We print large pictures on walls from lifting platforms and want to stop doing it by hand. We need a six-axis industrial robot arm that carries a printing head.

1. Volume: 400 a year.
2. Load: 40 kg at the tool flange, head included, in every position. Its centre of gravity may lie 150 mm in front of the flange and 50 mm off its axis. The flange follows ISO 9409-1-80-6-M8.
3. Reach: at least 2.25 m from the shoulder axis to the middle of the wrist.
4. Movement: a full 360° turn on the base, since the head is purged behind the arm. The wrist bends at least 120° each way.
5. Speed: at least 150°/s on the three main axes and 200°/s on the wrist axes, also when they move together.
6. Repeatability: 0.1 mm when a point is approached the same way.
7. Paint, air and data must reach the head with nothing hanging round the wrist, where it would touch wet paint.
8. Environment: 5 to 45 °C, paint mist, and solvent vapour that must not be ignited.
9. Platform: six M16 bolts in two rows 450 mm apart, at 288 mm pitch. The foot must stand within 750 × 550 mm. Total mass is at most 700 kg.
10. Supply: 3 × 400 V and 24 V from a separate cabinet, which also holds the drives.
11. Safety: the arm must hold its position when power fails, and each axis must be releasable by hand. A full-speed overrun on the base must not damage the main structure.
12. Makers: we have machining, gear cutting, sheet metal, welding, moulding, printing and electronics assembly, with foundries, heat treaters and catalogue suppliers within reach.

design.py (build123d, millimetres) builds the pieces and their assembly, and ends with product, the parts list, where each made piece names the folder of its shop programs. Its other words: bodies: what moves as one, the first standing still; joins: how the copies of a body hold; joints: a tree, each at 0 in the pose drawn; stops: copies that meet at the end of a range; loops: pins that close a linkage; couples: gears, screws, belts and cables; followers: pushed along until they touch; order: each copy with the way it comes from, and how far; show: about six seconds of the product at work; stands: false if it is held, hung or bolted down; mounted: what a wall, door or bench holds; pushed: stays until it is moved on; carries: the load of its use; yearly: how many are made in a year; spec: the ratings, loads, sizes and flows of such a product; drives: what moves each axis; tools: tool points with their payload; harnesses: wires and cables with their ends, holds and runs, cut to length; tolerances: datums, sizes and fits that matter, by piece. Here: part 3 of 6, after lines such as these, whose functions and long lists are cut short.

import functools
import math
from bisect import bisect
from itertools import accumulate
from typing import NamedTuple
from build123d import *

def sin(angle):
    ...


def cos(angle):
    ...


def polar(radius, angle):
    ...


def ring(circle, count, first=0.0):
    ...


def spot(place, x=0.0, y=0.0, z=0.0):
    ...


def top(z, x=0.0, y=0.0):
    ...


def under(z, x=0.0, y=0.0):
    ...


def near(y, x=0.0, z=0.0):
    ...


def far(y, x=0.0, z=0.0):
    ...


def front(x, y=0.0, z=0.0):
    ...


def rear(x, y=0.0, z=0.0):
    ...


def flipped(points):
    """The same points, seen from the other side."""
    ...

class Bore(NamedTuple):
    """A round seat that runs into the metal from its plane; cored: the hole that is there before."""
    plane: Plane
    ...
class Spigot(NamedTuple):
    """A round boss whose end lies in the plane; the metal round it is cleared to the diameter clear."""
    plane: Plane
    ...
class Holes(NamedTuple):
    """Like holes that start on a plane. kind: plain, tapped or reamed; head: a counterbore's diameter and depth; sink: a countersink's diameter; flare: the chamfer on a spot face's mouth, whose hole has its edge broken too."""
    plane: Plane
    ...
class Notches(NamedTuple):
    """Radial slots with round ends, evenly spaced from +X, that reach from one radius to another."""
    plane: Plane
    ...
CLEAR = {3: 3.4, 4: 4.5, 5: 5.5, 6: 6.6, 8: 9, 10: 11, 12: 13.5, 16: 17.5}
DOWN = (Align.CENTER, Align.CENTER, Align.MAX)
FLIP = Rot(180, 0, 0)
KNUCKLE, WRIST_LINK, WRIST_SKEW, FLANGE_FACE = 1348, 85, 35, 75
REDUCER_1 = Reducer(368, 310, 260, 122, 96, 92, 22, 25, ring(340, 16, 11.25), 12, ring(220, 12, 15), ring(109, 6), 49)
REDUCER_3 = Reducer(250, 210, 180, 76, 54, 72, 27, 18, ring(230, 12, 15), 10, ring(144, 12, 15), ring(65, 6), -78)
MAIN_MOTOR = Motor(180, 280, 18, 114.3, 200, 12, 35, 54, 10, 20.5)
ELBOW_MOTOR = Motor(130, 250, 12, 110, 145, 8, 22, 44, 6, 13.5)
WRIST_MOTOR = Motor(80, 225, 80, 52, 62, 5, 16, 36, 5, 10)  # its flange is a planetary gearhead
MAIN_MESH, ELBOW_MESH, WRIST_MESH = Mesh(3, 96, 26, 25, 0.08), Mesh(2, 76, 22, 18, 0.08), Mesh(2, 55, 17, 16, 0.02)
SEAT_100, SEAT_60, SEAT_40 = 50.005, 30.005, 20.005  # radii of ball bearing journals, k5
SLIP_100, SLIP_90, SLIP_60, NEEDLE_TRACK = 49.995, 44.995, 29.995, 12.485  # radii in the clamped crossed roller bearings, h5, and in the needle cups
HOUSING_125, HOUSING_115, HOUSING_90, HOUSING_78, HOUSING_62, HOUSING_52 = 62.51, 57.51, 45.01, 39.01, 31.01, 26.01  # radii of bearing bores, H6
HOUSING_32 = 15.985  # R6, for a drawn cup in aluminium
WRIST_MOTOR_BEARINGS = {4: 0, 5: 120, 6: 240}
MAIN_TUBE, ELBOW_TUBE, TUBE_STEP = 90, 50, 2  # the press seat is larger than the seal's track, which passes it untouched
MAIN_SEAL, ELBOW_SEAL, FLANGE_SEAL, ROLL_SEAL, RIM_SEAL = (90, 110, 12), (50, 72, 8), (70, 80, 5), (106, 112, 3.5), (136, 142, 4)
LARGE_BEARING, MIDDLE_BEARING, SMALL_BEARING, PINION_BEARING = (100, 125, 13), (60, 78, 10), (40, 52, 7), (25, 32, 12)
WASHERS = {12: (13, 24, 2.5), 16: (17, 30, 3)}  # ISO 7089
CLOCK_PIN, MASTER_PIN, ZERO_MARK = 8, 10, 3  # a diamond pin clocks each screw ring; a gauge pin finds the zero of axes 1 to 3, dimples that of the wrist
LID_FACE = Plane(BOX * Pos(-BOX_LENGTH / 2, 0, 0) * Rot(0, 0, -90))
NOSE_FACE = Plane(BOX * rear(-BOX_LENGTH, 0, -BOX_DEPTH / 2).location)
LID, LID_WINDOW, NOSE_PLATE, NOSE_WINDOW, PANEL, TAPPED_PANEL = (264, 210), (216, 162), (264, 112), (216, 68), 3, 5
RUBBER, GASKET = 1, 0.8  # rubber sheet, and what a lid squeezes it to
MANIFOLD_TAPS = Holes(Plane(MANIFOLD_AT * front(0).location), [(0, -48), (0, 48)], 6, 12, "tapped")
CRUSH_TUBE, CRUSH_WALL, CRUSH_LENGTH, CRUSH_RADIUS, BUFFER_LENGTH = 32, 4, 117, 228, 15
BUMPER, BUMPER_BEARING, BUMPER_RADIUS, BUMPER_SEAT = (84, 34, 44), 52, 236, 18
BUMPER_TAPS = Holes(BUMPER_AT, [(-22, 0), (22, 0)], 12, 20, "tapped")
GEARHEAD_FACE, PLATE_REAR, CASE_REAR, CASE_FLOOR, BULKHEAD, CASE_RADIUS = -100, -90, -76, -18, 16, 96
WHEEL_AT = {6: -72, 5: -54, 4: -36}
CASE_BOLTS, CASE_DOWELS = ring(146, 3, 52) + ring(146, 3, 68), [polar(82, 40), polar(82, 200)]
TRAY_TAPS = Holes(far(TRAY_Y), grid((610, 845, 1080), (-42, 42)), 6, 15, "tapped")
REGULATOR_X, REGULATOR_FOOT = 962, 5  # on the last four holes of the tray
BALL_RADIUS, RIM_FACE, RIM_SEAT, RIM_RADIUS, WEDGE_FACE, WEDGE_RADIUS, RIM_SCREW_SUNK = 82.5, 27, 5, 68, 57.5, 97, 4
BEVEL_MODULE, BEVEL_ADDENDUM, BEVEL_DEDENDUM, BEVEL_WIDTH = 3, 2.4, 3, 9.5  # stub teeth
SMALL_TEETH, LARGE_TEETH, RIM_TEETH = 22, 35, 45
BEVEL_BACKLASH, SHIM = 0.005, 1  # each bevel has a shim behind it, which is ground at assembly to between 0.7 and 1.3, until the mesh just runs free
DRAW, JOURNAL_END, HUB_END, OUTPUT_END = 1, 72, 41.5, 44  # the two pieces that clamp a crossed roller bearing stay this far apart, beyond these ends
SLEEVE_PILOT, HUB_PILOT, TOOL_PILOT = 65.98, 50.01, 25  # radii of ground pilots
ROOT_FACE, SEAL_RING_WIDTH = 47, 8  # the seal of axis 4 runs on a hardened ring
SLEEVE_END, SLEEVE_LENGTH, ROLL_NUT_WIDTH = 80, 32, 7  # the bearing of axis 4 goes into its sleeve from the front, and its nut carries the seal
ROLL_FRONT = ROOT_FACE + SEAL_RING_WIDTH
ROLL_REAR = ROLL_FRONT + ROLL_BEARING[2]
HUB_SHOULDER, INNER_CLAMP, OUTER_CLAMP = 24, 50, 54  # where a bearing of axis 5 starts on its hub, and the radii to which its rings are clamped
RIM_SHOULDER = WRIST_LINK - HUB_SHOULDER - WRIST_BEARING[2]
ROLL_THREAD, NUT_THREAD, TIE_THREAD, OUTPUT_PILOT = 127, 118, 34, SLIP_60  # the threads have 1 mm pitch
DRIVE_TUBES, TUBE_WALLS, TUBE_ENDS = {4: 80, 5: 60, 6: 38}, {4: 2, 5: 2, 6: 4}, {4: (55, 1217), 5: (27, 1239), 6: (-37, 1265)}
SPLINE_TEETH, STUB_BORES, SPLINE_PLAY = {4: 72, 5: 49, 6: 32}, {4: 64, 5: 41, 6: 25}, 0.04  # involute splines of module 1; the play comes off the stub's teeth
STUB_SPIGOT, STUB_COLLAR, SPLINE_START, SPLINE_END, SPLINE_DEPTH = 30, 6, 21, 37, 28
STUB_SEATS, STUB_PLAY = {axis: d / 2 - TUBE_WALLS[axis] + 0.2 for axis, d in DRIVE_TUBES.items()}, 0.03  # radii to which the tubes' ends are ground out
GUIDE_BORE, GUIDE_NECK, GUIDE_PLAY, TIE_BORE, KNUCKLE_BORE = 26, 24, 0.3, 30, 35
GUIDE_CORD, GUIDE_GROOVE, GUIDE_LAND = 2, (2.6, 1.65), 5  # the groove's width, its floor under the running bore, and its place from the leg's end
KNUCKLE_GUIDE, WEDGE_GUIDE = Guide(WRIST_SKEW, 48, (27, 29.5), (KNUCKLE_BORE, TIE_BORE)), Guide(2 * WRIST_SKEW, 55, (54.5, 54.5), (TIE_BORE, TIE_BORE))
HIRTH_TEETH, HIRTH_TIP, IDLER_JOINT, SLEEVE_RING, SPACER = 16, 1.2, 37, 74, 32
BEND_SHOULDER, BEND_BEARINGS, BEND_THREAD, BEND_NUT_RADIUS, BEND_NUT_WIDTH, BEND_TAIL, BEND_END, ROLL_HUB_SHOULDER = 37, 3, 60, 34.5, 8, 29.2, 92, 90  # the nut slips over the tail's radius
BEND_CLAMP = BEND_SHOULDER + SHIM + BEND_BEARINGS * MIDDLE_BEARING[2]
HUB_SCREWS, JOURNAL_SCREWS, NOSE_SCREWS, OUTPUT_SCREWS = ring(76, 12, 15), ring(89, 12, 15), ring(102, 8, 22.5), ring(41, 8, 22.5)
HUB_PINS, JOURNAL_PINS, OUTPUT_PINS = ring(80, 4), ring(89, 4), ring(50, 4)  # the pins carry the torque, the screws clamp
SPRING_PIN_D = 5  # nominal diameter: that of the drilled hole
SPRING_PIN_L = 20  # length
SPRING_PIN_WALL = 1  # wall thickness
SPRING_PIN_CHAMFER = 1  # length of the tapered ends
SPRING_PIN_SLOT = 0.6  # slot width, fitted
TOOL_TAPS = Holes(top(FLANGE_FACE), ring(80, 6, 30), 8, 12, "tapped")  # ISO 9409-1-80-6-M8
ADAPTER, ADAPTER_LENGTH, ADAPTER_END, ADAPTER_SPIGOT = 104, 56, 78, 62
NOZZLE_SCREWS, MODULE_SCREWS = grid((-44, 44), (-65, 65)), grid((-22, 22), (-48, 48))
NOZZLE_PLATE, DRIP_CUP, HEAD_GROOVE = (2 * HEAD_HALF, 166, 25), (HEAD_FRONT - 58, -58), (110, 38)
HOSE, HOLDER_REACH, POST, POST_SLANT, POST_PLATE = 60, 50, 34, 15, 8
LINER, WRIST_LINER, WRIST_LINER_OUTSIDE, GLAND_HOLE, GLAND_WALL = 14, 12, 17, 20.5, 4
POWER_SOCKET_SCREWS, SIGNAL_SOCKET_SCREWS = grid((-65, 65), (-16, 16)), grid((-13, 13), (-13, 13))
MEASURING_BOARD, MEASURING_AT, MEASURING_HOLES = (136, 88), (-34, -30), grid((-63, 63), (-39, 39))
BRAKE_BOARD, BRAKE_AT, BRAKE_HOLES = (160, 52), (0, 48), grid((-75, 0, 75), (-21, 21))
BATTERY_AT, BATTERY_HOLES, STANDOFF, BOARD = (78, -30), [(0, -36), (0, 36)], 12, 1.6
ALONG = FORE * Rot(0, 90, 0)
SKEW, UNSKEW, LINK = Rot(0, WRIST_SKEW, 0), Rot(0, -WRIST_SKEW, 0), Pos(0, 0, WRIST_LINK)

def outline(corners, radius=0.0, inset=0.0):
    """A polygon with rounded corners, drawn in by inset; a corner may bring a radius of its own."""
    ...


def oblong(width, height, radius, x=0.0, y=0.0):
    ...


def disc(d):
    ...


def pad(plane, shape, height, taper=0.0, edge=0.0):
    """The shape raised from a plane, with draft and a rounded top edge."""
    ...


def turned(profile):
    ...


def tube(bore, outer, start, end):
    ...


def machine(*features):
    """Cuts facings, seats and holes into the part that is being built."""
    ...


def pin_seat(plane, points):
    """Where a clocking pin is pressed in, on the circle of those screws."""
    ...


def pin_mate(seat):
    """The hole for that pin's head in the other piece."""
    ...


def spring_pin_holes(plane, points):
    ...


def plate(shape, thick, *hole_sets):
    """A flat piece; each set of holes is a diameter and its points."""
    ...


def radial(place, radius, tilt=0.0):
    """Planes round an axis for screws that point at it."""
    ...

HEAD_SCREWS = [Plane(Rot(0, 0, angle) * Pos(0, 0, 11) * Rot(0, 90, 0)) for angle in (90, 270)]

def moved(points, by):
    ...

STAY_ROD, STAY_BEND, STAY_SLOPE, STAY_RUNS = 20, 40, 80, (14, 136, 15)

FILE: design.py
STAY_END = (STAY_RUNS[0] + STAY_RUNS[2] + 2 * STAY_BEND * sin(STAY_SLOPE) + STAY_RUNS[1] * cos(STAY_SLOPE), -2 * STAY_BEND * (1 - cos(STAY_SLOPE)) - STAY_RUNS[1] * sin(STAY_SLOPE))
STAY_POST, STAY_POST_LENGTH = 30, 265
STAY_POST_TAP = Holes(far(STAY_POST / 2, 0, -85), [(0, 0)], 8, 16, "tapped")


def make_stay_rod():
    with BuildPart() as rod:
        with BuildLine(Plane.XZ):
            first = Line((0, 0), (STAY_RUNS[0], 0))
            down = JernArc(first @ 1, first % 1, STAY_BEND, -STAY_SLOPE)
            slope = PolarLine(down @ 1, STAY_RUNS[1], -STAY_SLOPE)
            level = JernArc(slope @ 1, slope % 1, STAY_BEND, STAY_SLOPE)
            PolarLine(level @ 1, STAY_RUNS[2], 0)
        with BuildSketch(Plane.YZ):
            Circle(STAY_ROD / 2)
        sweep()
    return rod.part


def make_stay_post():
    with BuildPart() as bar:
        Box(STAY_POST, STAY_POST, STAY_POST_LENGTH, align=DOWN)
        machine(STAY_POST_TAP)
    return bar.part


# Spur gears and cable tubes

def teeth(module, count, backlash, addendum=1.0):
    """The outline of an involute gear of 20 degrees, with a tooth on +X."""
    pitch = module * count / 2
    base, root, tip = pitch * cos(20), pitch - 1.25 * module, pitch + addendum * module
    involute = lambda r: math.degrees(math.tan(math.acos(base / r)) - math.acos(base / r))
    half = lambda r: 90 / count - math.degrees(backlash / 2 / pitch) + involute(pitch) - involute(max(r, base))
    start = max(base, root)
    radii, edges = (start, 0.6 * start + 0.4 * tip, tip), []
    for k in range(count):
        middle = 360 * k / count
        for side in (-1, 1):
            edges.append(Edge.make_three_point_arc(*[polar(r, middle + side * half(r)) for r in radii]))
            if start > root:
                edges.append(Edge.make_line(*[polar(r, middle + side * half(r)) for r in (root, start)]))
        edges.append(Edge.make_three_point_arc(*[polar(tip, middle + side * half(tip)) for side in (-1, 0, 1)]))
        edges.append(Edge.make_three_point_arc(*[polar(root, middle + turn) for turn in (half(root), 180 / count, 360 / count - half(root))]))
    return Face(Wire(edges))


def spline_bore(axis):
    return SPLINE_TEETH[axis] / 2 - 1


def spline_hole(axis):
    """The section of a splined hub."""
    return teeth(1, SPLINE_TEETH[axis], 0, 1.2)


def gear(profile, mesh, count, start, end, *features, keyway=None, spline=None):
    """A turned blank with teeth from start to end."""
    root = mesh.module * (count / 2 - 1.25) - 0.3
    with BuildPart() as wheel:
        add(turned([(min(r, root), z, *rest) for r, z, *rest in profile]))
        if features:
            machine(*features)
        if keyway:
            with Locations((keyway[1], 0, 0)):
                Box(keyway[1], keyway[0], 400, align=(Align.MAX, Align.CENTER, Align.CENTER), mode=Mode.SUBTRACT)
        if spline:
            extrude(spline, amount=200, both=True, mode=Mode.SUBTRACT)
        add(pad(top(start), teeth(mesh.module, count, mesh.backlash) - disc(2 * root - 0.4), end - start))
    return wheel.part


def centre_wheel_profile(mesh, reducer):
    tip, web = mesh.module * (mesh.wheel / 2 + 1), 11
    rim = tip - 7 * mesh.module
    return [(reducer.bore / 2, 3), (reducer.sleeve / 2, 3), (reducer.sleeve / 2, 0, 0.5), (tip, 0), (tip, mesh.width), (rim, mesh.width), (rim, web, 2), (reducer.bore / 2, web)]


def centre_wheel_holes(reducer):
    return Holes(top(11), reducer.wheel_ring, CLEAR[6], 8)


def centre_wheel(mesh, reducer):
    return gear(centre_wheel_profile(mesh, reducer), mesh, mesh.wheel, 0, mesh.width, centre_wheel_holes(reducer))


def make_main_wheel():
    return centre_wheel(MAIN_MESH, REDUCER_1)


def make_elbow_wheel():
    return centre_wheel(ELBOW_MESH, REDUCER_3)


def motor_pinion_profile(mesh, motor):
    tip, hub, end, bore = mesh.module * (mesh.pinion / 2 + 1), motor.key_top + 5.5, -motor.shaft_length, motor.shaft / 2
    return [(bore, end, 0.5), (tip, end), (tip, end + mesh.width + 4), (hub, end + mesh.width + 4), (hub, -8, 0.5), (bore, -8, 0.5)]


def set_screw_tap(motor):
    return Holes(front(motor.key_top + 5.5, 0, -15), [(0, 0)], 5, 7, "tapped")


def motor_pinion(mesh, motor):
    return gear(motor_pinion_profile(mesh, motor), mesh, mesh.pinion, -motor.shaft_length, mesh.width + 4 - motor.shaft_length, set_screw_tap(motor), keyway=(motor.key, motor.key_top + 0.3))


def make_main_pinion():
    return motor_pinion(MAIN_MESH, MAIN_MOTOR)


def make_elbow_pinion():
    return motor_pinion(ELBOW_MESH, ELBOW_MOTOR)


def cable_tube_profile(d, length):
    """Its end is a cone of 19 degrees, as DIN 3760 asks for a shaft that enters against the lip."""
    r, seat = d / 2, (d + TUBE_STEP) / 2 + 0.04
    return [(r - 4, -length, 1), (r - 2.4, -length), (r, 7 - length), (r, -29), (seat, -26), (seat, 0), (r + 5, 0), (r + 5, 5, 1), (r - 4, 5, 2)]


CABLE_TUBES = {1: cable_tube_profile(MAIN_TUBE, 210), 2: cable_tube_profile(MAIN_TUBE, 172), 3: cable_tube_profile(ELBOW_TUBE, 142)}


def make_base_cable_tube():
    return turned(CABLE_TUBES[1])


def make_shoulder_cable_tube():
    return turned(CABLE_TUBES[2])


def make_elbow_cable_tube():
    return turned(CABLE_TUBES[3])


# The wrist's drive behind the elbow

WRIST_MOTORS_AT = [polar(WRIST_MESH.centres, bearing) for bearing in WRIST_MOTOR_BEARINGS.values()]
# Each motor comes off from behind, with its flange and its pinion, by two screws
FLANGE_CORNERS, FLANGE_SCREWS = [(-37, 24, 20), (10, 52.5, 20), (37, 52.5, 14)], [(24, -45.5), (24, 45.5)]
GEARHEAD_HOLES = Holes(top(PLATE_REAR), ring(WRIST_MOTOR.circle, 4, 45), CLEAR[5], PLATE_REAR - GEARHEAD_FACE, head=(9, 5.5))

MOTOR_FLANGE_CUTS = [Spigot(top(PLATE_REAR + 3), WRIST_MOTOR.pilot - 0.02, 3, 132, 0.5), Bore(top(PLATE_REAR + 3), 40, 13, lead=0), Bore(under(GEARHEAD_FACE), WRIST_MOTOR.pilot, 4, lead=0.5),
                     GEARHEAD_HOLES, Holes(top(PLATE_REAR), FLANGE_SCREWS, CLEAR[6], PLATE_REAR - GEARHEAD_FACE)]
MOTOR_FLANGES = [Rot(0, 0, bearing) * Pos(WRIST_MESH.centres, 0) for bearing in WRIST_MOTOR_BEARINGS.values()]
MOTOR_FLANGE_TAPS = Holes(under(PLATE_REAR), flipped([spot(place, *point)[:2] for place in MOTOR_FLANGES for point in FLANGE_SCREWS]), 6, 14, "tapped")
MOTOR_PLATE_CUTS = [Bore(top(CASE_REAR), 48, 14, lead=0), Bore(top(CASE_REAR), 2 * HOUSING_52, SMALL_BEARING[2], 48, 0.5),
                    *[Bore(top(CASE_REAR, *at), 40, 14, lead=0) for at in WRIST_MOTORS_AT], *[Bore(under(PLATE_REAR, *at), WRIST_MOTOR.pilot, 4, lead=0.5) for at in WRIST_MOTORS_AT],
                    Holes(top(CASE_REAR), CASE_BOLTS, CLEAR[8], 14), Holes(top(CASE_REAR), CASE_DOWELS, 6, 14, "reamed")]
GEAR_CASE = [(60, CASE_REAR), (CASE_RADIUS, CASE_REAR, 0.5), (CASE_RADIUS, 0, 1), (86, 0), (86, BULKHEAD, 1), (HOUSING_125, BULKHEAD, 0.8), (HOUSING_125, -4), (55.5, -4), (55.5, -5), (53, -5),
             (53, CASE_FLOOR), (60, CASE_FLOOR)]
GEAR_CASE_CUTS = [*[cut for at in WRIST_MOTORS_AT for cut in (Bore(under(CASE_REAR, *at), 41, CASE_FLOOR - CASE_REAR, lead=0), Bore(under(CASE_FLOOR, *at), 2 * HOUSING_32, PINION_BEARING[2], lead=0.5))],
                  Holes(under(CASE_REAR), flipped(CASE_BOLTS), CLEAR[8], BULKHEAD - CASE_REAR), Holes(under(CASE_REAR), flipped(CASE_DOWELS), 6, 10, "reamed")]


def motor_flange_outline():
    return outline(FLANGE_CORNERS + [(x, -y, r) for x, y, r in FLANGE_CORNERS[::-1]])


def make_motor_flange():
    with BuildPart() as flange:
        add(pad(top(GEARHEAD_FACE), motor_flange_outline(), PLATE_REAR + 3 - GEARHEAD_FACE))
        machine(*MOTOR_FLANGE_CUTS)
    return flange.part


def motor_plate_outline():
    x, y, corner = FLANGE_CORNERS[-1]
    return outline([point for place, bearing in zip(MOTOR_FLANGES, WRIST_MOTOR_BEARINGS.values())
                    for point in ((*spot(place, x, -y)[:2], corner), (*spot(place, x, y)[:2], corner), (*polar(90, bearing + 60), 30))])


def make_motor_plate():
    with BuildPart() as carrier:
        add(pad(top(PLATE_REAR), motor_plate_outline(), CASE_REAR - PLATE_REAR))
        machine(*MOTOR_PLATE_CUTS, MOTOR_FLANGE_TAPS)
    return carrier.part


def make_gear_case():
    with BuildPart() as case:
        add(turned(GEAR_CASE))
        machine(*GEAR_CASE_CUTS)
    return case.part


WHEEL_TIP, WHEEL_ENDS = WRIST_MESH.module * (WRIST_MESH.wheel / 2 + 1), {axis: start - SPLINE_END + SPLINE_DEPTH for axis, (start, _) in TUBE_ENDS.items()}
TUBE_WHEELS = {
    4: [(HOUSING_78, -36, 0.5), (WHEEL_TIP, -36), (WHEEL_TIP, -20), (52, -20), (52, -4), (SEAT_100, -4), (SEAT_100, 22, 0.8), (42, 22), (42, WHEEL_ENDS[4], 0.5),
        (spline_bore(4), WHEEL_ENDS[4], 2.3), (spline_bore(4), 16), (HOUSING_78, 16)],
    5: [(HOUSING_52, -54, 0.5), (WHEEL_TIP, -54), (WHEEL_TIP, -38), (33, -38), (33, -36), (SEAT_60, -36), (SEAT_60, WHEEL_ENDS[5], 0.8), (spline_bore(5), WHEEL_ENDS[5], 2.3),
        (spline_bore(5), -47), (HOUSING_52, -47)],
    6: [(17.4, -83, 1), (SEAT_40, -83, 0.5), (SEAT_40, -76), (22, -76), (22, -72), (WHEEL_TIP, -72), (WHEEL_TIP, -56), (22, -56), (22, -54),
        (SEAT_40, -54), (SEAT_40, WHEEL_ENDS[6], 0.5), (spline_bore(6), WHEEL_ENDS[6], 2.3), (spline_bore(6), -74), (17.4, -76)]}
WRIST_SET_SCREW = Holes(front(WRIST_MOTOR.key_top + 5.5, 0, -84), [(0, 0)], 5, 7, "tapped")


def tube_wheel(axis):
    return gear(TUBE_WHEELS[axis], WRIST_MESH, WRIST_MESH.wheel, WHEEL_AT[axis], WHEEL_AT[axis] + WRIST_MESH.width, spline=spline_hole(axis))


def wrist_pinion_profile(axis):
    start, tip, bore = WHEEL_AT[axis] - 1, WRIST_MESH.module * (WRIST_MESH.pinion / 2 + 1), WRIST_MOTOR.shaft / 2
    end, track = start + WRIST_MESH.width + 2, CASE_FLOOR - 1
    return [(bore, -92, 0.5), (14, -92, 0.5), (14, start), (tip, start), (tip, end), *([(14, end), (14, track)] if end < track else []), (NEEDLE_TRACK, track), (NEEDLE_TRACK, -6.5, 0.8), (bore, -6.5)]


def wrist_pinion(axis):
    return gear(wrist_pinion_profile(axis), WRIST_MESH, WRIST_MESH.pinion, WHEEL_AT[axis] - 1, WHEEL_AT[axis] + WRIST_MESH.width + 1, WRIST_SET_SCREW,
                keyway=(WRIST_MOTOR.key, WRIST_MOTOR.key_top + 0.3))


def drive_tube_profile(axis):
    (start, end), r, seat, depth = TUBE_ENDS[axis], DRIVE_TUBES[axis] / 2, STUB_SEATS[axis], STUB_SPIGOT + 2
    bore = r - TUBE_WALLS[axis]
    return [(seat, start), (r, start), (r, end), (seat, end), (seat, end - depth), (bore, end - depth), (bore, start + depth), (seat, start + depth)]


def drive_tube(axis):
    return turned(drive_tube_profile(axis))


def stub_profile(axis):
    """z = 0 is the end of the tube that the stub is welded into."""
    bore, tip, r = STUB_BORES[axis] / 2, SPLINE_TEETH[axis] / 2 + 1, DRIVE_TUBES[axis] / 2
    spigot = STUB_SEATS[axis] - STUB_PLAY / 2
    relief = round(spigot) - 3
    mouth = [(bore, 0), (relief, -8), (relief, -STUB_SPIGOT, 1)] if relief > bore else [(bore, -STUB_SPIGOT, 1)]
    return [*mouth, (spigot, -STUB_SPIGOT, 0.8), (spigot, 0), (r, 0), (r, STUB_COLLAR, 0.5), (tip, STUB_COLLAR), (tip, SPLINE_END, 1.5), (bore, SPLINE_END, 1)]


def stub_groove(axis):
    """The radius and ends of the hob's run-out."""
    return SPLINE_TEETH[axis] / 2 - 1.35, STUB_COLLAR, SPLINE_START


def spline_stub(axis):
    r, start, end = stub_groove(axis)
    with BuildPart() as stub:
        add(turned(stub_profile(axis)))
        add(tube(2 * r, 100, start, end), mode=Mode.SUBTRACT)
        add(pad(top(end - 1), disc(100) - teeth(1, SPLINE_TEETH[axis], SPLINE_PLAY, 1.2), SPLINE_END), mode=Mode.SUBTRACT)
    return stub.part


def make_outer_spline_stub():
    return spline_stub(4)


def make_middle_spline_stub():
    return spline_stub(5)


def make_inner_spline_stub():
    return spline_stub(6)


def make_roll_wheel():
    return tube_wheel(4)


def make_bend_wheel():
    return tube_wheel(5)


def make_spin_wheel():
    return tube_wheel(6)


def make_roll_pinion():
    return wrist_pinion(4)


def make_bend_pinion():
    return wrist_pinion(5)


def make_spin_pinion():
    return wrist_pinion(6)


def make_outer_drive_tube():
    return drive_tube(4)


def make_middle_drive_tube():
    return drive_tube(5)


def make_inner_drive_tube():
    return drive_tube(6)


# The wrist's bevel gears

class Bevel(NamedTuple):
    """Straight teeth of one of two equal bevel gears whose axes are bent by that angle. The apex is the origin, and the gear lies toward +z."""
    count: int
    bend: float
    outer: float

    @property
    def cone(self):
        return 90 - self.bend / 2

    @property
    def distance(self):
        return BEVEL_MODULE * self.count / 2 / sin(self.cone)

    @property
    def toe(self):
        return 1 - BEVEL_WIDTH / self.distance

    def at(self, height, share=1.0):
        """(r, z) at that height over the pitch cone, and that share of the way from the apex to the heel."""
        return share * (self.distance * sin(self.cone) + height * cos(self.cone)), share * (self.distance * cos(self.cone) - height * sin(self.cone))

    def face(self):
        """The blank's outline from the foot of the toe over the tips."""
        return [self.at(-BEVEL_DEDENDUM - 0.7, self.toe), self.at(BEVEL_ADDENDUM, self.toe), self.at(BEVEL_ADDENDUM, self.outer / self.at(BEVEL_ADDENDUM)[0])]

    def flank(self, height, side):
        """A point at the heel on the spherical involute of the gap that lies on +X."""
        base = math.asin(sin(self.cone) * cos(20))
        unrolled = lambda cone: math.acos(math.cos(cone) / math.cos(base)) / math.sin(base) - math.acos(math.tan(base) / math.tan(cone))
        cone = max(math.radians(self.cone) + math.atan(height / self.distance), base + 1e-9)
        half = (math.pi / 2 + BEVEL_BACKLASH / BEVEL_MODULE) / self.count + unrolled(cone) - unrolled(math.radians(self.cone))
        r, z = self.at(height)
        return Vector(r * math.cos(half), side * r * math.sin(half), z)

    def gaps(self):
        """The gaps start a quarter of a pitch from +X, so that two like gears mesh."""
        sections = []
        for share in (self.toe - 0.04, 1.12):
            left, right = ([self.flank(height, side) * share for height in (-BEVEL_DEDENDUM, 0, BEVEL_ADDENDUM + 0.4)] for side in (1, -1))
            sections.append([Edge.make_three_point_arc(*left), Edge.make_line(left[2], right[2]), Edge.make_three_point_arc(*right[::-1]), Edge.make_line(right[0], left[0])])
        ends = [Face.make_surface_from_curves(edges[0], edges[2].reversed()) for edges in sections]
        gap = Solid(Shell([*(Face.make_surface_from_curves(a, b) for a, b in zip(*sections)), *ends]))
        return [Rot(0, 0, 360 * (k + 0.25) / self.count) * gap for k in range(self.count)]


KNUCKLE_BEVEL, ELBOW_BEVEL = Bevel(SMALL_TEETH, WRIST_SKEW, 33.5), Bevel(SMALL_TEETH, 2 * WRIST_SKEW, 33.5)
BEND_BEVEL, RIM_BEVEL, RIM_LAND = Bevel(LARGE_TEETH, WRIST_SKEW, 53), Bevel(RIM_TEETH, 2 * WRIST_SKEW, RIM_RADIUS - 0.8), RIM_RADIUS - 0.02  # the seal's lip passes over the rim's teeth to the land
SPIN_DRIVER = [*KNUCKLE_BEVEL.face(), (33.5, 20), (SEAT_40, 20), (SEAT_40, 70, 0.5), (spline_bore(6), 70, 2.3), (spline_bore(6), 44), (KNUCKLE_BORE / 2, 41), (KNUCKLE_BORE / 2, 13, 2)]
KNUCKLE_IDLER = [*KNUCKLE_BEVEL.face(), (33.5, 20), (SEAT_40, 20), (SEAT_40, IDLER_JOINT + HIRTH_TIP, 0.4), (TIE_THREAD / 2 + 0.1, IDLER_JOINT + HIRTH_TIP), (TIE_THREAD / 2 + 0.1, 14, 0.5), (22.6, 14), (22.6, 10.3)]
IDLER_END = WRIST_LINK - IDLER_JOINT
MIDDLE_IDLER = [*ELBOW_BEVEL.face(), (33.5, 31), (SEAT_40, 31), (SEAT_40, IDLER_END + HIRTH_TIP, 0.4), (TIE_THREAD / 2, IDLER_END + HIRTH_TIP), (TIE_THREAD / 2, 34), (17.3, 34), (17.3, 25, 2)]
IDLER_TIE = [(TIE_BORE / 2, 10.5, 1.5), (22.3, 10.5, 0.4), (22.3, 14), (TIE_THREAD / 2, 14), (TIE_THREAD / 2, 49, 0.6), (TIE_BORE / 2, 49, 0.7)]  # M34 x 1: draws an idler's halves together and preloads its bearings
OUTPUT_BEVEL = [*KNUCKLE_BEVEL.face(), (33.5, 40), (OUTPUT_PILOT, 40), (OUTPUT_PILOT, OUTPUT_END, 0.5), (15, OUTPUT_END, 0.5), (15, 28, 0.5), (KNUCKLE_BORE / 2, 28), (KNUCKLE_BORE / 2, 13, 2)]
BEND_RELIEF = (BEND_TAIL, BEND_CLAMP - 2, BEND_CLAMP + 1)  # radius and ends of the groove between seat and thread
BEND_DRIVER = [*BEND_BEVEL.face(), (53, 25, 1), (35.5, 27), (35.5, BEND_SHOULDER), (SEAT_60, BEND_SHOULDER), (SEAT_60, BEND_RELIEF[1]), (BEND_THREAD / 2, BEND_RELIEF[2]),
               (BEND_THREAD / 2, BEND_CLAMP + BEND_NUT_WIDTH + 1), (BEND_TAIL, BEND_CLAMP + BEND_NUT_WIDTH + 2), (BEND_TAIL, BEND_END, 0.8), (spline_bore(5), BEND_END, 2.3), (spline_bore(5), 69),
               (HOUSING_52, 69), (HOUSING_52, 61), (26.5, 60), (26.5, 33), (HOUSING_62, 33), (HOUSING_62, 21, 0.5), (40, 21)]
HUB_BACK = [(53, HUB_SHOULDER - 0.5), (INNER_CLAMP + 0.5, HUB_SHOULDER - 0.5), (INNER_CLAMP, HUB_SHOULDER), (SLIP_90, HUB_SHOULDER), (SLIP_90, HUB_END, 0.5), (34, HUB_END), (34, 53, 0.5),
            (HOUSING_62, 53, 0.5), (HOUSING_62, 41), (28, 41), (28, 33), (HOUSING_62, 33), (HOUSING_62, 21, 0.5)]
BEND_HUB, PLAIN_HUB = [*BEND_BEVEL.face(), *HUB_BACK, (42, 21)], [(53, 21), *HUB_BACK]
RIM_GEAR = [*RIM_BEVEL.face(), (RIM_BEVEL.outer, 51), (RIM_LAND, 52.4), (RIM_LAND, WRIST_LINK - RIM_SEAT, 0.5), (60, WRIST_LINK - RIM_SEAT), (60, 68), (NUT_THREAD / 2, 68), (NUT_THREAD / 2, 60),
            (HOUSING_115, 60), (HOUSING_115, RIM_SHOULDER), (OUTER_CLAMP, RIM_SHOULDER), (OUTER_CLAMP, 45)]
SLEEVE_SHOULDER, SLEEVE_THREAD = SLEEVE_END - ROLL_REAR, SLEEVE_END - ROLL_FRONT - DRAW
WRIST_SLEEVE = [(59, 0), (SLEEVE_PILOT, 0, 0.5), (SLEEVE_PILOT, SLEEVE_LENGTH, 0.5), (ROLL_THREAD / 2, SLEEVE_LENGTH), (ROLL_THREAD / 2, SLEEVE_THREAD), (HOUSING_125, SLEEVE_THREAD),
                (HOUSING_125, SLEEVE_SHOULDER), (59, SLEEVE_SHOULDER)]
ROLL_NUT = [(54.5, 0, 2.5), (ROLL_THREAD / 2, 0, 0.7), (ROLL_THREAD / 2, ROLL_NUT_WIDTH, 0.7), (ROLL_SEAL[1] / 2, ROLL_NUT_WIDTH, 0.3), (ROLL_SEAL[1] / 2, ROLL_NUT_WIDTH - ROLL_SEAL[2]),
            (54.5, ROLL_NUT_WIDTH - ROLL_SEAL[2])]  # M127 x 1
BEARING_NUT = [(OUTER_CLAMP, 0), (NUT_THREAD / 2, 0, 0.7), (NUT_THREAD / 2, 8, 0.7), (OUTER_CLAMP, 8, 2)]  # M118 x 1
ROLL_HUB = [(HUB_PILOT, ROLL_REAR, 0.4), (53, ROLL_REAR), (53, 94, 0.5), (40.5, 94), (40.5, 110, 0.5), (spline_bore(4), 110, 2.3), (spline_bore(4), ROLL_HUB_SHOULDER), (HOUSING_78, ROLL_HUB_SHOULDER),
            (HOUSING_78, JOURNAL_END + DRAW, 0.5), (HUB_PILOT, JOURNAL_END + DRAW)]
SEAL_RING = [(HUB_PILOT, 0, 0.4), (ROLL_SEAL[0] / 2, 0), (ROLL_SEAL[0] / 2, SEAL_RING_WIDTH, 0.5), (HUB_PILOT, SEAL_RING_WIDTH)]
BEND_NUT = [(BEND_THREAD / 2, 0, 0.3), (BEND_NUT_RADIUS, 0, 0.5), (BEND_NUT_RADIUS, BEND_NUT_WIDTH, 1.5), (BEND_THREAD / 2, BEND_NUT_WIDTH, 0.3)]  # M60 x 1; bears on the inner ring alone
BEARING_SPACER, BEND_SPACER = ([(36, 0), (38.9, 0, 0.3), (38.9, length, 0.3), (36, length)] for length in (SPACER, ROLL_HUB_SHOULDER - BEND_CLAMP))
SHIMS = {"Small": (40.3, 48), "Middle": (60.3, 66), "Large": (90.3, 2 * INNER_CLAMP)}
NOSE_RING = [(FLANGE_SEAL[1] / 2, 54), (44.7, 54), (45, 54.3), (58, 54.3), (57, 62, 0.8), (FLANGE_SEAL[1] / 2, 62, 0.5)]  # bears on the outer ring alone
TOOL_FLANGE = [(15, OUTPUT_END + DRAW, 0.5), (SLIP_60, OUTPUT_END + DRAW, 0.5), (SLIP_60, 54), (FLANGE_SEAL[0] / 2, 54, 0.5), (FLANGE_SEAL[0] / 2, 63), (50, 63, 0.5), (50, FLANGE_FACE, 0.8),
               (TOOL_PILOT, FLANGE_FACE, 0.5), (TOOL_PILOT, FLANGE_FACE - 6), (15, FLANGE_FACE - 6, 1)]
HEAD_ADAPTER = [(20, -5, 1), (24.98, -5, 0.5), (24.98, 0), (ADAPTER / 2, 0, 1), (ADAPTER / 2, ADAPTER_LENGTH, 1), (ADAPTER_SPIGOT / 2, ADAPTER_LENGTH), (ADAPTER_SPIGOT / 2, ADAPTER_END, 1),
                (GLAND_HOLE / 2, ADAPTER_END), (GLAND_HOLE / 2, ADAPTER_END - GLAND_WALL), (20, ADAPTER_END - GLAND_WALL)]
HUB_HOLES, ROLL_HUB_HOLES = Holes(top(HUB_END), HUB_SCREWS, CLEAR[4], HUB_END - 21), Holes(top(94), JOURNAL_SCREWS, CLEAR[4], 94 - JOURNAL_END)
HUB_PIN_HOLES, ROLL_PIN_HOLES, OUTPUT_PIN_HOLES = spring_pin_holes(top(HUB_END), HUB_PINS), spring_pin_holes(under(JOURNAL_END + DRAW), JOURNAL_PINS), spring_pin_holes(top(OUTPUT_END), OUTPUT_PINS)
TOOL_FLANGE_HOLES = [spring_pin_holes(under(OUTPUT_END + DRAW), OUTPUT_PINS), Holes(far(50, 0, FLANGE_FACE - 8), [(0, 0)], ZERO_MARK, 1)]
OUTPUT_TAPS, NOSE_RING_HOLES = Holes(top(OUTPUT_END), OUTPUT_SCREWS, 4, 11, "tapped"), Holes(top(62), NOSE_SCREWS, CLEAR[4], 8, head=(8, 4.5))
NUT_NOTCHES, TIE_NOTCHES = Notches(top(8), 50, NUT_THREAD / 2, 8, 2.5, 6), Notches(under(10.5), 19, 22.3, 6, 3.5, 4)  # for castellated sockets
ROLL_NUT_NOTCHES, BEND_NUT_NOTCHES = Notches(top(ROLL_NUT_WIDTH), 58, ROLL_THREAD / 2, 8, 2, 6), Notches(under(0), 25, BEND_NUT_RADIUS, 8, 2, 4)
TOOL_PIN = [(40, 0)]
TOOL_FLANGE_CUTS = [TOOL_TAPS, Holes(top(FLANGE_FACE), TOOL_PIN, 8, 12, "reamed"), Holes(top(FLANGE_FACE - 6), OUTPUT_SCREWS, CLEAR[4], 25, head=(7.5, 9))]
ADAPTER_CUTS = [Holes(top(ADAPTER_LENGTH), TOOL_TAPS.points, CLEAR[8], ADAPTER_LENGTH, head=(14, ADAPTER_LENGTH - 14)), Holes(under(0), TOOL_PIN, 8, 9, "reamed"),
                *[Holes(Plane(Pos(0, 0, ADAPTER_LENGTH) * plane.offset(ADAPTER_SPIGOT / 2).location), [(0, 0)], 6, 12, "tapped") for plane in HEAD_SCREWS]]


def hirth_gaps(z):
    """Radial V-grooves of 90 degrees about the pitch plane z; they start a quarter of a pitch from +X, so that two like ends engage."""
    half = 90 / HIRTH_TEETH
    with BuildPart() as gap:
        for x in (15, 22):
            with BuildSketch(front(x, 0, z)):
                Polygon((0, -x * sin(half)), *[(side * 2 * x * sin(half) / cos(half), x * sin(half)) for side in (1, -1)], align=None)
        loft(ruled=True)
    return [Rot(0, 0, 360 * (k + 0.25) / HIRTH_TEETH) * gap.part for k in range(HIRTH_TEETH)]


def round_piece(profile, *features, bevel=None, cut=None, spline=None):
    with BuildPart() as piece:
        add(turned(profile))
        if features:
            machine(*features)
        if spline:
            extrude(spline, amount=200, both=True, mode=Mode.SUBTRACT)
        if cut:
            add(cut, mode=Mode.SUBTRACT)
        if bevel:
            add(bevel.gaps(), mode=Mode.SUBTRACT)
    return piece.part


def make_spin_driver_bevel():
    return round_piece(SPIN_DRIVER, bevel=KNUCKLE_BEVEL, spline=spline_hole(6))


def make_knuckle_idler_bevel():
    return round_piece(KNUCKLE_IDLER, bevel=KNUCKLE_BEVEL, cut=hirth_gaps(IDLER_JOINT))


def make_middle_idler_bevel():
    return round_piece(MIDDLE_IDLER, bevel=ELBOW_BEVEL, cut=hirth_gaps(IDLER_END))


def make_output_bevel():
    return round_piece(OUTPUT_BEVEL, OUTPUT_TAPS, OUTPUT_PIN_HOLES, bevel=KNUCKLE_BEVEL)


def make_bend_driver_bevel():
    r, start, end = BEND_RELIEF
    return round_piece(BEND_DRIVER, bevel=BEND_BEVEL, cut=tube(2 * r, 70, start, end), spline=spline_hole(5))


def make_bend_hub_bevel():
    return round_piece(BEND_HUB, HUB_HOLES, HUB_PIN_HOLES, bevel=BEND_BEVEL)


def make_plain_hub():
    return round_piece(PLAIN_HUB, HUB_HOLES, HUB_PIN_HOLES)


RIM_TAPS = [Holes(plane, [(0, 0)], 5, 10, "tapped") for plane in radial(LINK * FLIP, 69.6, 10)]
SLEEVE_TAPS = [Holes(plane, [(0, 0)], 5, 8, "tapped") for plane in radial(Pos(0, 0, SLEEVE_END - SLEEVE_RING), 66)]


def make_rim_gear():
    return round_piece(RIM_GEAR, *RIM_TAPS, bevel=RIM_BEVEL)


def make_wrist_sleeve():
    return round_piece(WRIST_SLEEVE, *SLEEVE_TAPS)


def make_bearing_nut():
    return round_piece(BEARING_NUT, NUT_NOTCHES)


def make_roll_nut():
    return round_piece(ROLL_NUT, ROLL_NUT_NOTCHES)


def make_roll_hub():
    return round_piece(ROLL_HUB, ROLL_HUB_HOLES, ROLL_PIN_HOLES, spline=spline_hole(4))


def make_bearing_spacer():
    return turned(BEARING_SPACER)


def make_bend_spacer():
    return turned(BEND_SPACER)


def make_bend_nut():
    return round_piece(BEND_NUT, BEND_NUT_NOTCHES)


def make_idler_tie():
    return round_piece(IDLER_TIE, TIE_NOTCHES)


def make_seal_ring():
    return turned(SEAL_RING)


def hose_guide(guide):
    inner, outer, start = GUIDE_BORE / 2, TIE_BORE / 2 - GUIDE_PLAY, guide.radius * sin(guide.bend / 2) / cos(guide.bend / 2)
    with BuildPart() as sleeve:
        with BuildSketch(top(start)):
            Circle(outer)
            Circle(inner, mode=Mode.SUBTRACT)
        revolve(axis=Axis((guide.radius, 0, start), (0, -1, 0)), revolution_arc=guide.bend)
        for leg, length, bore in guide.legs():
            r, groove = bore / 2 - GUIDE_PLAY, length - GUIDE_LAND
            add(leg * turned([(inner, start), (outer, start), (r, start + 4), (r, length, 0.6), (GUIDE_NECK / 2, length, 1), (GUIDE_NECK / 2, groove - GUIDE_GROOVE[0] / 2)]))
            add(leg * tube(bore - 2 * GUIDE_GROOVE[1], bore, groove - GUIDE_GROOVE[0] / 2, groove + GUIDE_GROOVE[0] / 2), mode=Mode.SUBTRACT)
    return sleeve.part


def make_knuckle_guide():
    return hose_guide(KNUCKLE_GUIDE)


def make_wedge_guide():
    return hose_guide(WEDGE_GUIDE)


def make_small_shim():
    return tube(*SHIMS["Small"], 0, SHIM)


def make_middle_shim():
    return tube(*SHIMS["Middle"], 0, SHIM)


def make_large_shim():
    return tube(*SHIMS["Large"], 0, SHIM)


def make_nose_ring():
    return round_piece(NOSE_RING, NOSE_RING_HOLES)


def make_tool_flange():
    return round_piece(TOOL_FLANGE, *TOOL_FLANGE_CUTS, *TOOL_FLANGE_HOLES)


def make_head_adapter():
    return round_piece(HEAD_ADAPTER, *ADAPTER_CUTS)


def make_nozzle_plate():
    return plate(oblong(*NOZZLE_PLATE) - oblong(25, 81, 2), PANEL, (CLEAR[4], NOZZLE_SCREWS + MODULE_SCREWS))


def make_nozzle_gasket():  # seals the plate to the shell and to the print module
    return plate(oblong(*NOZZLE_PLATE) - oblong(25, 81, 2), GASKET, (5, NOZZLE_SCREWS + MODULE_SCREWS))


def make_measuring_board():
    return plate(oblong(*MEASURING_BOARD, 2), BOARD, (3.2, MEASURING_HOLES))


def make_brake_release_board():
    return plate(oblong(*BRAKE_BOARD, 2), BOARD, (3.2, BRAKE_HOLES))


# Bought units

def race(r, z, width, depth):
    """The points of a V-shaped raceway on a radius, in rising z."""
    return [(r, z - width / 2), (r + depth, z), (r, z + width / 2)]


@functools.cache
def outer_ring(size):  # with its rolling elements and seals
    bore, outer, width = size
    wall = (outer - bore) * 0.17
    inner = bore / 2 + wall + 0.05
    return turned([(outer / 2, width, 0.3), (outer / 2, 0, 0.3), (outer / 2 - wall, 0), (outer / 2 - wall, 0.5), (inner, 0.5), *race(inner, width / 2, width / 2, -wall / 2),
                   (inner, width - 0.5), (outer / 2 - wall, width - 0.5), (outer / 2 - wall, width)])


@functools.cache
def inner_ring(size):
    bore, outer, width = size
    wall = (outer - bore) * 0.17
    return turned([(bore / 2, width, 0.3), (bore / 2, 0, 0.3), (bore / 2 + wall, 0), *race(bore / 2 + wall, width / 2, width / 2, -wall / 2), (bore / 2 + wall, width)])


@functools.cache
def shaft_seal(size):
    r, outer, width = size[0] / 2, size[1] / 2 + 0.1, size[2]  # with the press allowance of DIN 3760
    lip = min((outer - r) / 5, 1)
    return turned([(outer, 0), (outer, width, 0.4), (outer - 1.4 * lip, width), (outer - 1.4 * lip, 1.2), (r + 2 * lip, 1.2), (r + 2 * lip, width - 1), (r + 0.8 * lip, width - 1),
                   (r - 0.03, width - 2), (r + lip, 0)])


@functools.cache
def needle_cup(size):  # with its needles
    bore, outer, width = size
    return turned([(outer / 2, 0, 0.8), (outer / 2, width, 0.8), (bore / 2 + 0.5, width), (bore / 2, width - 1.3), (bore / 2, 1.3), (bore / 2 + 0.5, 0)])


def o_ring(bore, cord):
    with BuildPart() as seal:
        Torus((bore + cord) / 2, cord / 2)
    return seal.part


def reducer_taps(unit):
    return Holes(top(0), unit.output_ring, 12, 24, "tapped")


def sleeve_taps(unit):
    return Holes(top(unit.wheel_at) if unit.wheel_at > 0 else under(unit.wheel_at), unit.wheel_ring, 6, 14, "tapped")


def seal_groove(unit):
    return -unit.step - unit.thick - 10


def reducer_case(unit):
    r, body, back, groove = unit.carrier / 2 + 0.05, unit.body / 2 - 0.02, -unit.step - unit.thick, seal_groove(unit)
    with BuildPart() as case:
        add(turned([(r, -unit.length), *race(r, 14 - unit.length, 14, 6), *race(r, -24, 14, 6), (r, -12), (body, -12, 1), (body, -unit.step), (unit.flange / 2, -unit.step, 1), (unit.flange / 2, back, 1),
                    (body, back), (body, groove + 2), (body - 2.4, groove + 2), (body - 2.4, groove - 2), (body, groove - 2), (body, -unit.length, 1)]))
        machine(Holes(top(-unit.step), unit.case_ring, CLEAR[unit.case_screw], unit.thick), pin_mate(pin_seat(top(back), unit.case_ring)))
    return case.part


def reducer_carrier(unit):  # with its cranks and cycloid discs
    r, bore = unit.carrier / 2 - 0.02, unit.sleeve / 2 + 0.05
    with BuildPart() as carrier:
        add(turned([(r, 1 - unit.length), *race(r, 14 - unit.length, 14, 6), *race(r, -24, 14, 6), (r, 0, 0.8), (bore, 0),
                    *race(bore, -20, 10, 4)[::-1], *race(bore, 16 - unit.length, 10, 4)[::-1], (bore, 1 - unit.length)]))
        machine(reducer_taps(unit), pin_mate(pin_seat(under(0), unit.output_ring)))
    return carrier.part


def reducer_input(unit):
    r, low, high = unit.sleeve / 2 - 0.02, min(unit.wheel_at, 4 - unit.length), max(unit.wheel_at, -4)
    with BuildPart() as sleeve:
        add(turned([(unit.bore / 2, low), (r, low, 0.5), *race(r, 16 - unit.length, 10, 4), *race(r, -20, 10, 4), (r, high, 0.5), (unit.bore / 2, high)]))
        machine(sleeve_taps(unit))
    return sleeve.part


def motor_stations(motor):
    """Where the magnets start and end, where the brake ends, and where the end cap starts."""
    cap = motor.length - motor.square // 4
    return motor.flange + 10, cap - motor.square // 5 - 4, cap - 2, cap


def motor_sockets(motor):
    """The mouths of the power and the resolver socket."""
    if motor is WRIST_MOTOR:
        return [under(motor.length - 40, x, motor.square / 2 + 8).location for x in (-10, 8)]
    return [far(motor.square * 0.44, x, motor.length - motor.square // 8).location for x in (-20, 20)]


def gearhead_taps():
    return Holes(under(0), ring(WRIST_MOTOR.circle, 4, 45), WRIST_MOTOR.screw, 10, "tapped")


@functools.cache
def motor_stator(motor):
    half, shaft, (start, _, _, cap) = motor.square / 2, motor.shaft / 2 + 0.05, motor_stations(motor)
    octagon = lambda r, cut: outline([(x * a, y * b) for x, y in ((1, 1), (-1, 1), (-1, -1), (1, -1)) for a, b in ((r, r - cut), (r - cut, r))[::x * y]], 3)
    with BuildPart() as stator:
        add(turned([(0, -3), (motor.pilot / 2 - 0.02, -3, 0.5), (motor.pilot / 2 - 0.02, 0), (0, 0)]))
        if motor is WRIST_MOTOR:
            add(tube(0, 70, 0, motor.flange))
            add(pad(top(motor.flange), octagon(half, 9), cap - motor.flange))
            add(pad(top(motor.length - 40, 0, half + 5), oblong(38, 22, 3), 34))
            machine(gearhead_taps())
        else:
            add(plate(octagon(half - 1, 12), motor.flange, (CLEAR[motor.screw], ring(motor.circle, 4, 45))))
            add(pad(top(motor.flange), octagon(half - 2, round(half * 0.6)), cap - motor.flange))
            add([pad(Plane(mouth).offset(-14), oblong(26, 18, 2), 14) for mouth in motor_sockets(motor)])
        add(pad(top(cap), octagon(half * 0.8, half * 0.3), motor.length - cap, edge=2))
        add(turned([(0, -3), (shaft, -3), *race(shaft, 7, 8, 3), (shaft, start - 2), (half * 0.6, start - 2), (half * 0.6, motor.length - 4), (0, motor.length - 4)]), mode=Mode.SUBTRACT)
    return stator.part


def keyed_shaft(motor, inner):
    r = motor.shaft / 2
    with BuildPart() as shaft:
        add(turned([(0, -motor.shaft_length), (r, -motor.shaft_length, 0.5), *race(r, 7, 8, 3), *inner]))
        add(pad(front(0, 0, -motor.shaft_length / 2 - 3), oblong(motor.key, motor.shaft_length - 10, motor.key / 2 - 0.5), motor.key_top))
    return shaft.part


@functools.cache
def motor_rotor(motor):
    r, magnets, (start, end, _, _) = motor.shaft / 2, motor.square * 0.3 - 0.6, motor_stations(motor)
    inner = [(r, start), (magnets, start), (magnets, end), (r, end), (r, motor.length - 6), (0, motor.length - 6)]
    return turned([(0, 50), (r, 50), *race(r, 70, 8, -2), *inner]) if motor is WRIST_MOTOR else keyed_shaft(motor, inner)


@functools.cache
def gearhead_output():
    return keyed_shaft(WRIST_MOTOR, [(WRIST_MOTOR.shaft / 2, 49.9), (0, 49.9)])


@functools.cache
def motor_brake(motor):
    _, start, end, _ = motor_stations(motor)
    return tube(motor.shaft + 0.1, motor.square * 0.6, start + 0.2, end)


@functools.cache
def motor_resolver(motor):
    return tube(motor.shaft + 0.1, motor.square * 0.6, motor_stations(motor)[3] + 2, motor.length - 4)


def power_socket():
    with BuildPart() as socket:
        add(plate(oblong(140, 43, 3), 4, (CLEAR[4], POWER_SOCKET_SCREWS)))
        add(pad(top(0), oblong(120, 43, 5), 28))
        add(pad(under(28), oblong(112, 35, 2), 14), mode=Mode.SUBTRACT)
        add(pad(under(0), oblong(104, 33, 2), 16))
    return socket.part


def signal_socket():
    with BuildPart() as socket:
        add(plate(oblong(35, 35, 4), 4, (CLEAR[4], SIGNAL_SOCKET_SCREWS)))
        add(turned([(0, -14), (10, -14, 1), (10, 0), (11.5, 0), (11.5, 24), (9.5, 24), (9.5, 12), (0, 12)]))
    return socket.part


def battery():
    with BuildPart() as pack:
        add(plate(oblong(34, 82, 4), BOARD, (3.2, BATTERY_HOLES)))
        add(pad(top(0), oblong(34, 58, 4), 19, edge=3))
    return pack.part


@functools.cache
def bumper():
    length, width, height = BUMPER
    with BuildPart() as block:
        add(pad(top(0), oblong(length, width, 6), height, 3, 3))
        machine(Holes(top(height), BUMPER_TAPS.points, CLEAR[12], height, head=(20, height - BUMPER_SEAT)))
    return block.part


def stop_buffer():
    r, plug = CRUSH_TUBE / 2, CRUSH_TUBE / 2 - CRUSH_WALL - 0.1
    return turned([(0, -BUFFER_LENGTH), (r - 1, -BUFFER_LENGTH, 1), (r, -3), (r, 0), (plug, 0), (plug, 6, 1), (0, 6)])


def hose_holder(tilt=0):
    eye = Pos(0, 0, HOLDER_REACH) * Rot(tilt, 0, 0)
    with BuildPart() as holder:
        add(turned([(0, -12), (4, -12, 0.6), (4, 0), (POST / 2 + 3, 0), (POST / 2 + 3, 16), (0, 16)]))
        add(eye * pad(near(40), disc(HOSE + 2), 80), mode=Mode.SUBTRACT)
        add(eye * near(18).location * turned([(HOSE / 2, 0, 2), (HOSE / 2 + 12, 0, 3), (HOSE / 2 + 12, 36, 3), (HOSE / 2, 36, 2)]))
        add(eye * pad(near(12, 0, HOSE / 2 + 15), oblong(20, 20, 4), 24))
    return holder.part


ELBOW_MOUTH = Pos(0, 0, 24) * Rot(0, 45, 0)


def conduit_elbow():
    with BuildPart() as elbow:
        add(turned([(0, -12), (12.5, -12, 0.8), (12.5, 0), (28, 0), (28, 24), (0, 24)]))
        add(ELBOW_MOUTH * turned([(0, 0), (28, 0), (28, 14), (36, 14, 2), (36, 44, 2), (HOSE / 2, 44, 1), (HOSE / 2, 20), (0, 20)]))
        with Locations(ELBOW_MOUTH.position):
            Sphere(29)
        add([tube(25, 60, -12, 0), tube(0, 19, -12, 24), ELBOW_MOUTH * tube(0, 46, -4, 44)], mode=Mode.SUBTRACT)
    return elbow.part


def conduit_fitting():
    with BuildPart() as fitting:
        add(turned([(9.5, -12, 1), (12.5, -12, 0.8), (12.5, 0), (30, 0), (30, 14), (36, 14, 2), (36, 44, 2), (HOSE / 2, 44, 1), (HOSE / 2, 20), (9.5, 20, 3)]))
        with BuildSketch():
            RegularPolygon(38, 6)
            Circle(20, mode=Mode.SUBTRACT)
        extrude(amount=11)
    return fitting.part

@functools.cache
def hex_nut(d, flats, height):
    with BuildPart() as nut:
        with BuildSketch():
            RegularPolygon(flats / 2, 6, major_radius=False)
            Circle(d / 2, mode=Mode.SUBTRACT)
        extrude(amount=height)
        add(turned([(0, 0), (flats / 2, 0), (0.6 * flats, 0.07 * flats), (0.6 * flats, height - 0.07 * flats), (flats / 2, height), (0, height)]), mode=Mode.INTERSECT)
    return nut.part


def liner_gland():  # the liner ends in its mouth, and its slotted insert grips the lines
    mouth = WRIST_LINER_OUTSIDE / 2
    with BuildPart() as gland:
        add(turned([(6, -11, 1), (10, -11, 0.8), (10, 0), (13, 0), (13, 32, 1.5), (mouth, 32, 1), (mouth, 12), (6, 12, 1)]))
        add(hex_nut(20, 27, 6))
    return gland.part


def bulkhead_gland():  # the liner runs through it unbroken
    bore = WRIST_LINER_OUTSIDE / 2
    with BuildPart() as gland:
        add(turned([(bore + 1, -9, 1), (12.5, -9, 0.8), (12.5, 0), (14, 0), (14, 28, 3), (bore, 28, 1), (bore, 10), (bore + 1, 9)]))
        add([hex_nut(25, 29, 5), Pos(0, 0, 12) * hex_nut(25, 29, 11)])
    return gland.part


def purge_fitting():
    with BuildPart() as fitting:
        add(turned([(4, -9), (7, -9, 0.6), (7, 0), (9, 0), (9, 17, 1), (7, 17), (7, 20), (5, 20), (5, 3), (4, 3)]))
        add(hex_nut(14, 19, 7))
    return fitting.part


def purge_valve():
    with BuildPart() as valve:
        add(turned([(7, -12), (10, -12, 0.6), (10, 0), (12, 0), (12, 18, 2), (0, 18), (0, 6), (7, 6)]))
        add(hex_nut(20, 27, 7))
        machine(*[Holes(Plane(Rot(0, 0, angle) * front(12, 0, 12).location), [(0, 0)], 5, 7) for angle in range(0, 360, 60)])
    return valve.part


@functools.cache
def lock_nut(d):  # ISO 7040
    flats, body, height = {5: (8, 4.7, 6.2), 6: (10, 5.2, 7)}[d]
    return hex_nut(d, flats, body) + turned([(d / 2, body), (0.47 * flats, body), (0.4 * flats, height), (d / 2, height)])


REGULATOR_PORTS = [rear(-74, y, z).location for z in (18, 46) for y in (-26, 0, 26)]  # paint, air and signals: in, then out


def regulator():
    with BuildPart() as block:
        add(plate(oblong(256, 102, 8), REGULATOR_FOOT, (CLEAR[6], moved(TRAY_TAPS.points[2:], (-REGULATOR_X, 0)))))
        add(pad(top(0), oblong(128, 80, 4), 62, edge=2))
        add(pad(top(62, 24), disc(64), 18, edge=6))
        add([pad(Plane(port).offset(-10), disc(13), 10) for port in REGULATOR_PORTS])
    return block.part


def multi_coupler():
    with BuildPart() as block:
        add(plate(oblong(78, 120, 8), 6, (CLEAR[6], MANIFOLD_TAPS.points)))
        add(pad(top(0), oblong(76, 76, 8), 44, edge=3))
        add(turned([(HOSE / 2 + 1, 44), (36, 44), (36, 100, 2), (HOSE / 2 + 1, 100, 1)]))
        add([pad(rear(-36, y, 26), disc(15), 16, edge=2) for y in (-22, 0, 22)])
    return block.part


MODULE_TAPS = Holes(top(0), MODULE_SCREWS, 4, 10, "tapped")
MODULE_PORTS = [under(-100, 0, y).location for y in (-30, 0, 30)]


def print_module():
    with BuildPart() as module:
        add(pad(under(0), oblong(58, 110, 5), 90))
        add(pad(top(0), oblong(24, 80, 2), 12))
        add([pad(Plane(port).offset(-10), disc(13), 10) for port in MODULE_PORTS])
        machine(MODULE_TAPS, Holes(top(12), [(0, y) for y in range(-35, 36, 10)], 2, 3))
    return module.part


# Screws and pins

def socket_screw(profile, key, crown, depth):
    with BuildPart() as screw:
        add(turned(profile))
        with BuildSketch(under(crown)):
            RegularPolygon(key / 2, 6, major_radius=False)
        extrude(amount=depth, mode=Mode.SUBTRACT)
    return screw.part


def shank(d, length):
    return [(0, -length), (d / 2, -length, min(d / 10, 0.6))]


@functools.cache
def cap_screw(d, length):  # ISO 4762
    head, key = {3: (5.5, 2.5), 4: (7, 3), 5: (8.5, 4), 6: (10, 5), 8: (13, 6), 10: (16, 8), 12: (18, 10), 16: (24, 14)}[d]
    return socket_screw([*shank(d, length), (d / 2, 0), (head / 2, 0), (head / 2, d, d / 10), (0, d)], key, d, 0.55 * d)


@functools.cache
def button_screw(length=16):  # ISO 7380 M6
    return socket_screw([*shank(6, length), (3, 0), (5.25, 0), (5.25, 0.5), (4.75, 1.3), (3.7, 2.4), (2.4, 3.3), (0, 3.3)], 4, 3.3, 2.1)


@functools.cache
def sunk_screw(length):  # ISO 10642 M5
    return socket_screw([*shank(5, length), (2.5, -3.1), (5.6, 0), (0, 0)], 3, 0, 2.2)


def set_screw():  # ISO 4026 M5 x 6
    return socket_screw([*shank(5, 6), (2.5, 0), (0, 0)], 2.5, 0, 3)


def screw_plug():  # DIN 908 M20 x 1.5
    return socket_screw([*shank(20, 14), (10, 0), (12.5, 0), (12.5, 4, 0.6), (0, 4)], 10, 4, 7.5)


def oil_plug():  # DIN 908 M14 x 1.5 on its sealing ring
    return socket_screw([*shank(14, 10.5), (7, 0), (9.5, 0), (9.5, 4.5, 0.5), (0, 4.5)], 6, 4.5, 7)


def breather():
    with BuildPart() as vent:
        add(turned([(6, -9), (10, -9, 0.6), (10, 0), (14, 0), (14, 3), (12, 3), (12, 9, 1.5), (0, 9), (0, 3), (6, 3)]))
        add(lift(3) * hex_nut(20, 24.5, 4))
    return vent.part


GREASE_NIPPLE_D = 6  # thread, major diameter
GREASE_NIPPLE_DEEP = 5.5  # length of the thread
GREASE_NIPPLE_AF = 7  # hexagon, across flats
GREASE_NIPPLE_BODY = 3  # height of the hexagon
GREASE_NIPPLE_ANGLE = 0  # the head's lean from the thread's axis
GREASE_NIPPLE_Z = 3  # height at which the head's axis leaves the thread's
GREASE_NIPPLE_OUT = 0  # along the head's axis to its foot
GREASE_NIPPLE_HEAD = 6.5  # diameter of the head's bead, which the coupler grips


def make_grease_nipple_nipple():
    lean = math.radians(GREASE_NIPPLE_ANGLE)
    along = (math.sin(lean), 0, math.cos(lean))
    with BuildPart() as nipple:
        Cylinder(GREASE_NIPPLE_D / 2, GREASE_NIPPLE_DEEP, align=(Align.CENTER, Align.CENTER, Align.MAX))
        chamfer(nipple.edges().group_by(Axis.Z)[0], 0.6)
        with BuildSketch():
            RegularPolygon(GREASE_NIPPLE_AF / 2, 6, major_radius=False, rotation=30)  # a flat faces +x
        extrude(amount=GREASE_NIPPLE_BODY)
        with BuildSketch(Plane(origin=(0, 0, GREASE_NIPPLE_Z), x_dir=(along[2], 0, -along[0]), z_dir=(0, -1, 0))):  # half the head
            f = GREASE_NIPPLE_OUT
            Polygon((0, 0), (3, 0), (3, f), (2.45, f + 1.4), (2.45, f + 2.8), (GREASE_NIPPLE_HEAD / 2, f + 3.8), (GREASE_NIPPLE_HEAD / 2, f + 4.9), (1.6, f + 7.5), (0, f + 7.5), align=None)
        revolve(axis=Axis((0, 0, GREASE_NIPPLE_Z), along))
        with Locations(Plane(origin=(0, 0, GREASE_NIPPLE_Z), x_dir=(along[2], 0, -along[0]), z_dir=along).offset(GREASE_NIPPLE_OUT + 7.5)):
            Cylinder(1, 1, mode=Mode.SUBTRACT)
            with Locations((0, 0, -0.9)):
                Sphere(0.9)  # the ball that closes it
        with Locations((0, 0, -GREASE_NIPPLE_DEEP)):
            Cylinder(1.25, GREASE_NIPPLE_DEEP + GREASE_NIPPLE_Z, align=(Align.CENTER, Align.CENTER, Align.MIN), mode=Mode.SUBTRACT)
    return nipple.part


@functools.cache
def washer(d):
    return tube(*WASHERS[d][:2], 0, WASHERS[d][2])


def make_spring_pin_pin():
    with BuildPart() as pin:
        with Locations((0, 0, -SPRING_PIN_L / 2)):
            Cylinder(SPRING_PIN_D / 2, SPRING_PIN_L)
            chamfer(pin.edges().filter_by(GeomType.CIRCLE), SPRING_PIN_CHAMFER, 0.5 * SPRING_PIN_WALL)
            Cylinder(SPRING_PIN_D / 2 - SPRING_PIN_WALL, SPRING_PIN_L, mode=Mode.SUBTRACT)
        with Locations((0, -SPRING_PIN_D / 2, -SPRING_PIN_L / 2)):
            Box(SPRING_PIN_SLOT, SPRING_PIN_D, SPRING_PIN_L, mode=Mode.SUBTRACT)
    return pin.part


def dowel(d, length):  # ISO 2338
    return turned([(0, 0), (d / 2, 0, d / 10), (d / 2, length, d / 10), (0, length)])


def diamond_pin(d, length, shank_length):
    """A dowel whose head is relieved along x, and locates only along y."""
    with BuildPart() as pin:
        add(dowel(d - 0.02, length))
        with BuildSketch():
            Polygon((0.35 * d, 0), (0, 0.65 * d), (-0.35 * d, 0), (0, -0.65 * d), align=None)
        extrude(amount=length, mode=Mode.INTERSECT)
        add(dowel(d + 0.025, shank_length))
    return pin.part


def standoff():
    return tube(3, 4.2, 0, STANDOFF)


# Where the pieces stand

def along(x):
    return ALONG * Pos(0, 0, x)


def lift(z):
    return Pos(0, 0, z)


def turn(angle):
    return Rot(0, 0, angle)


def second_pin(pins, z):
    (x0, y0), (x, y) = pins
    return Pos(x, y, z) * turn(math.degrees(math.atan2(y - y0, x - x0)))


def wrist_pinion_place(axis):
    bearing = WRIST_MOTOR_BEARINGS[axis]
    return ALONG * Pos(*polar(WRIST_MESH.centres, bearing)) * turn(WRIST_MESH.pinion_turn(bearing))


LID_AT, NOSE_AT = LID_FACE.location * lift(GASKET), NOSE_FACE.location * lift(GASKET)
BOARDS_AT = LID_AT * lift(PANEL - STANDOFF)
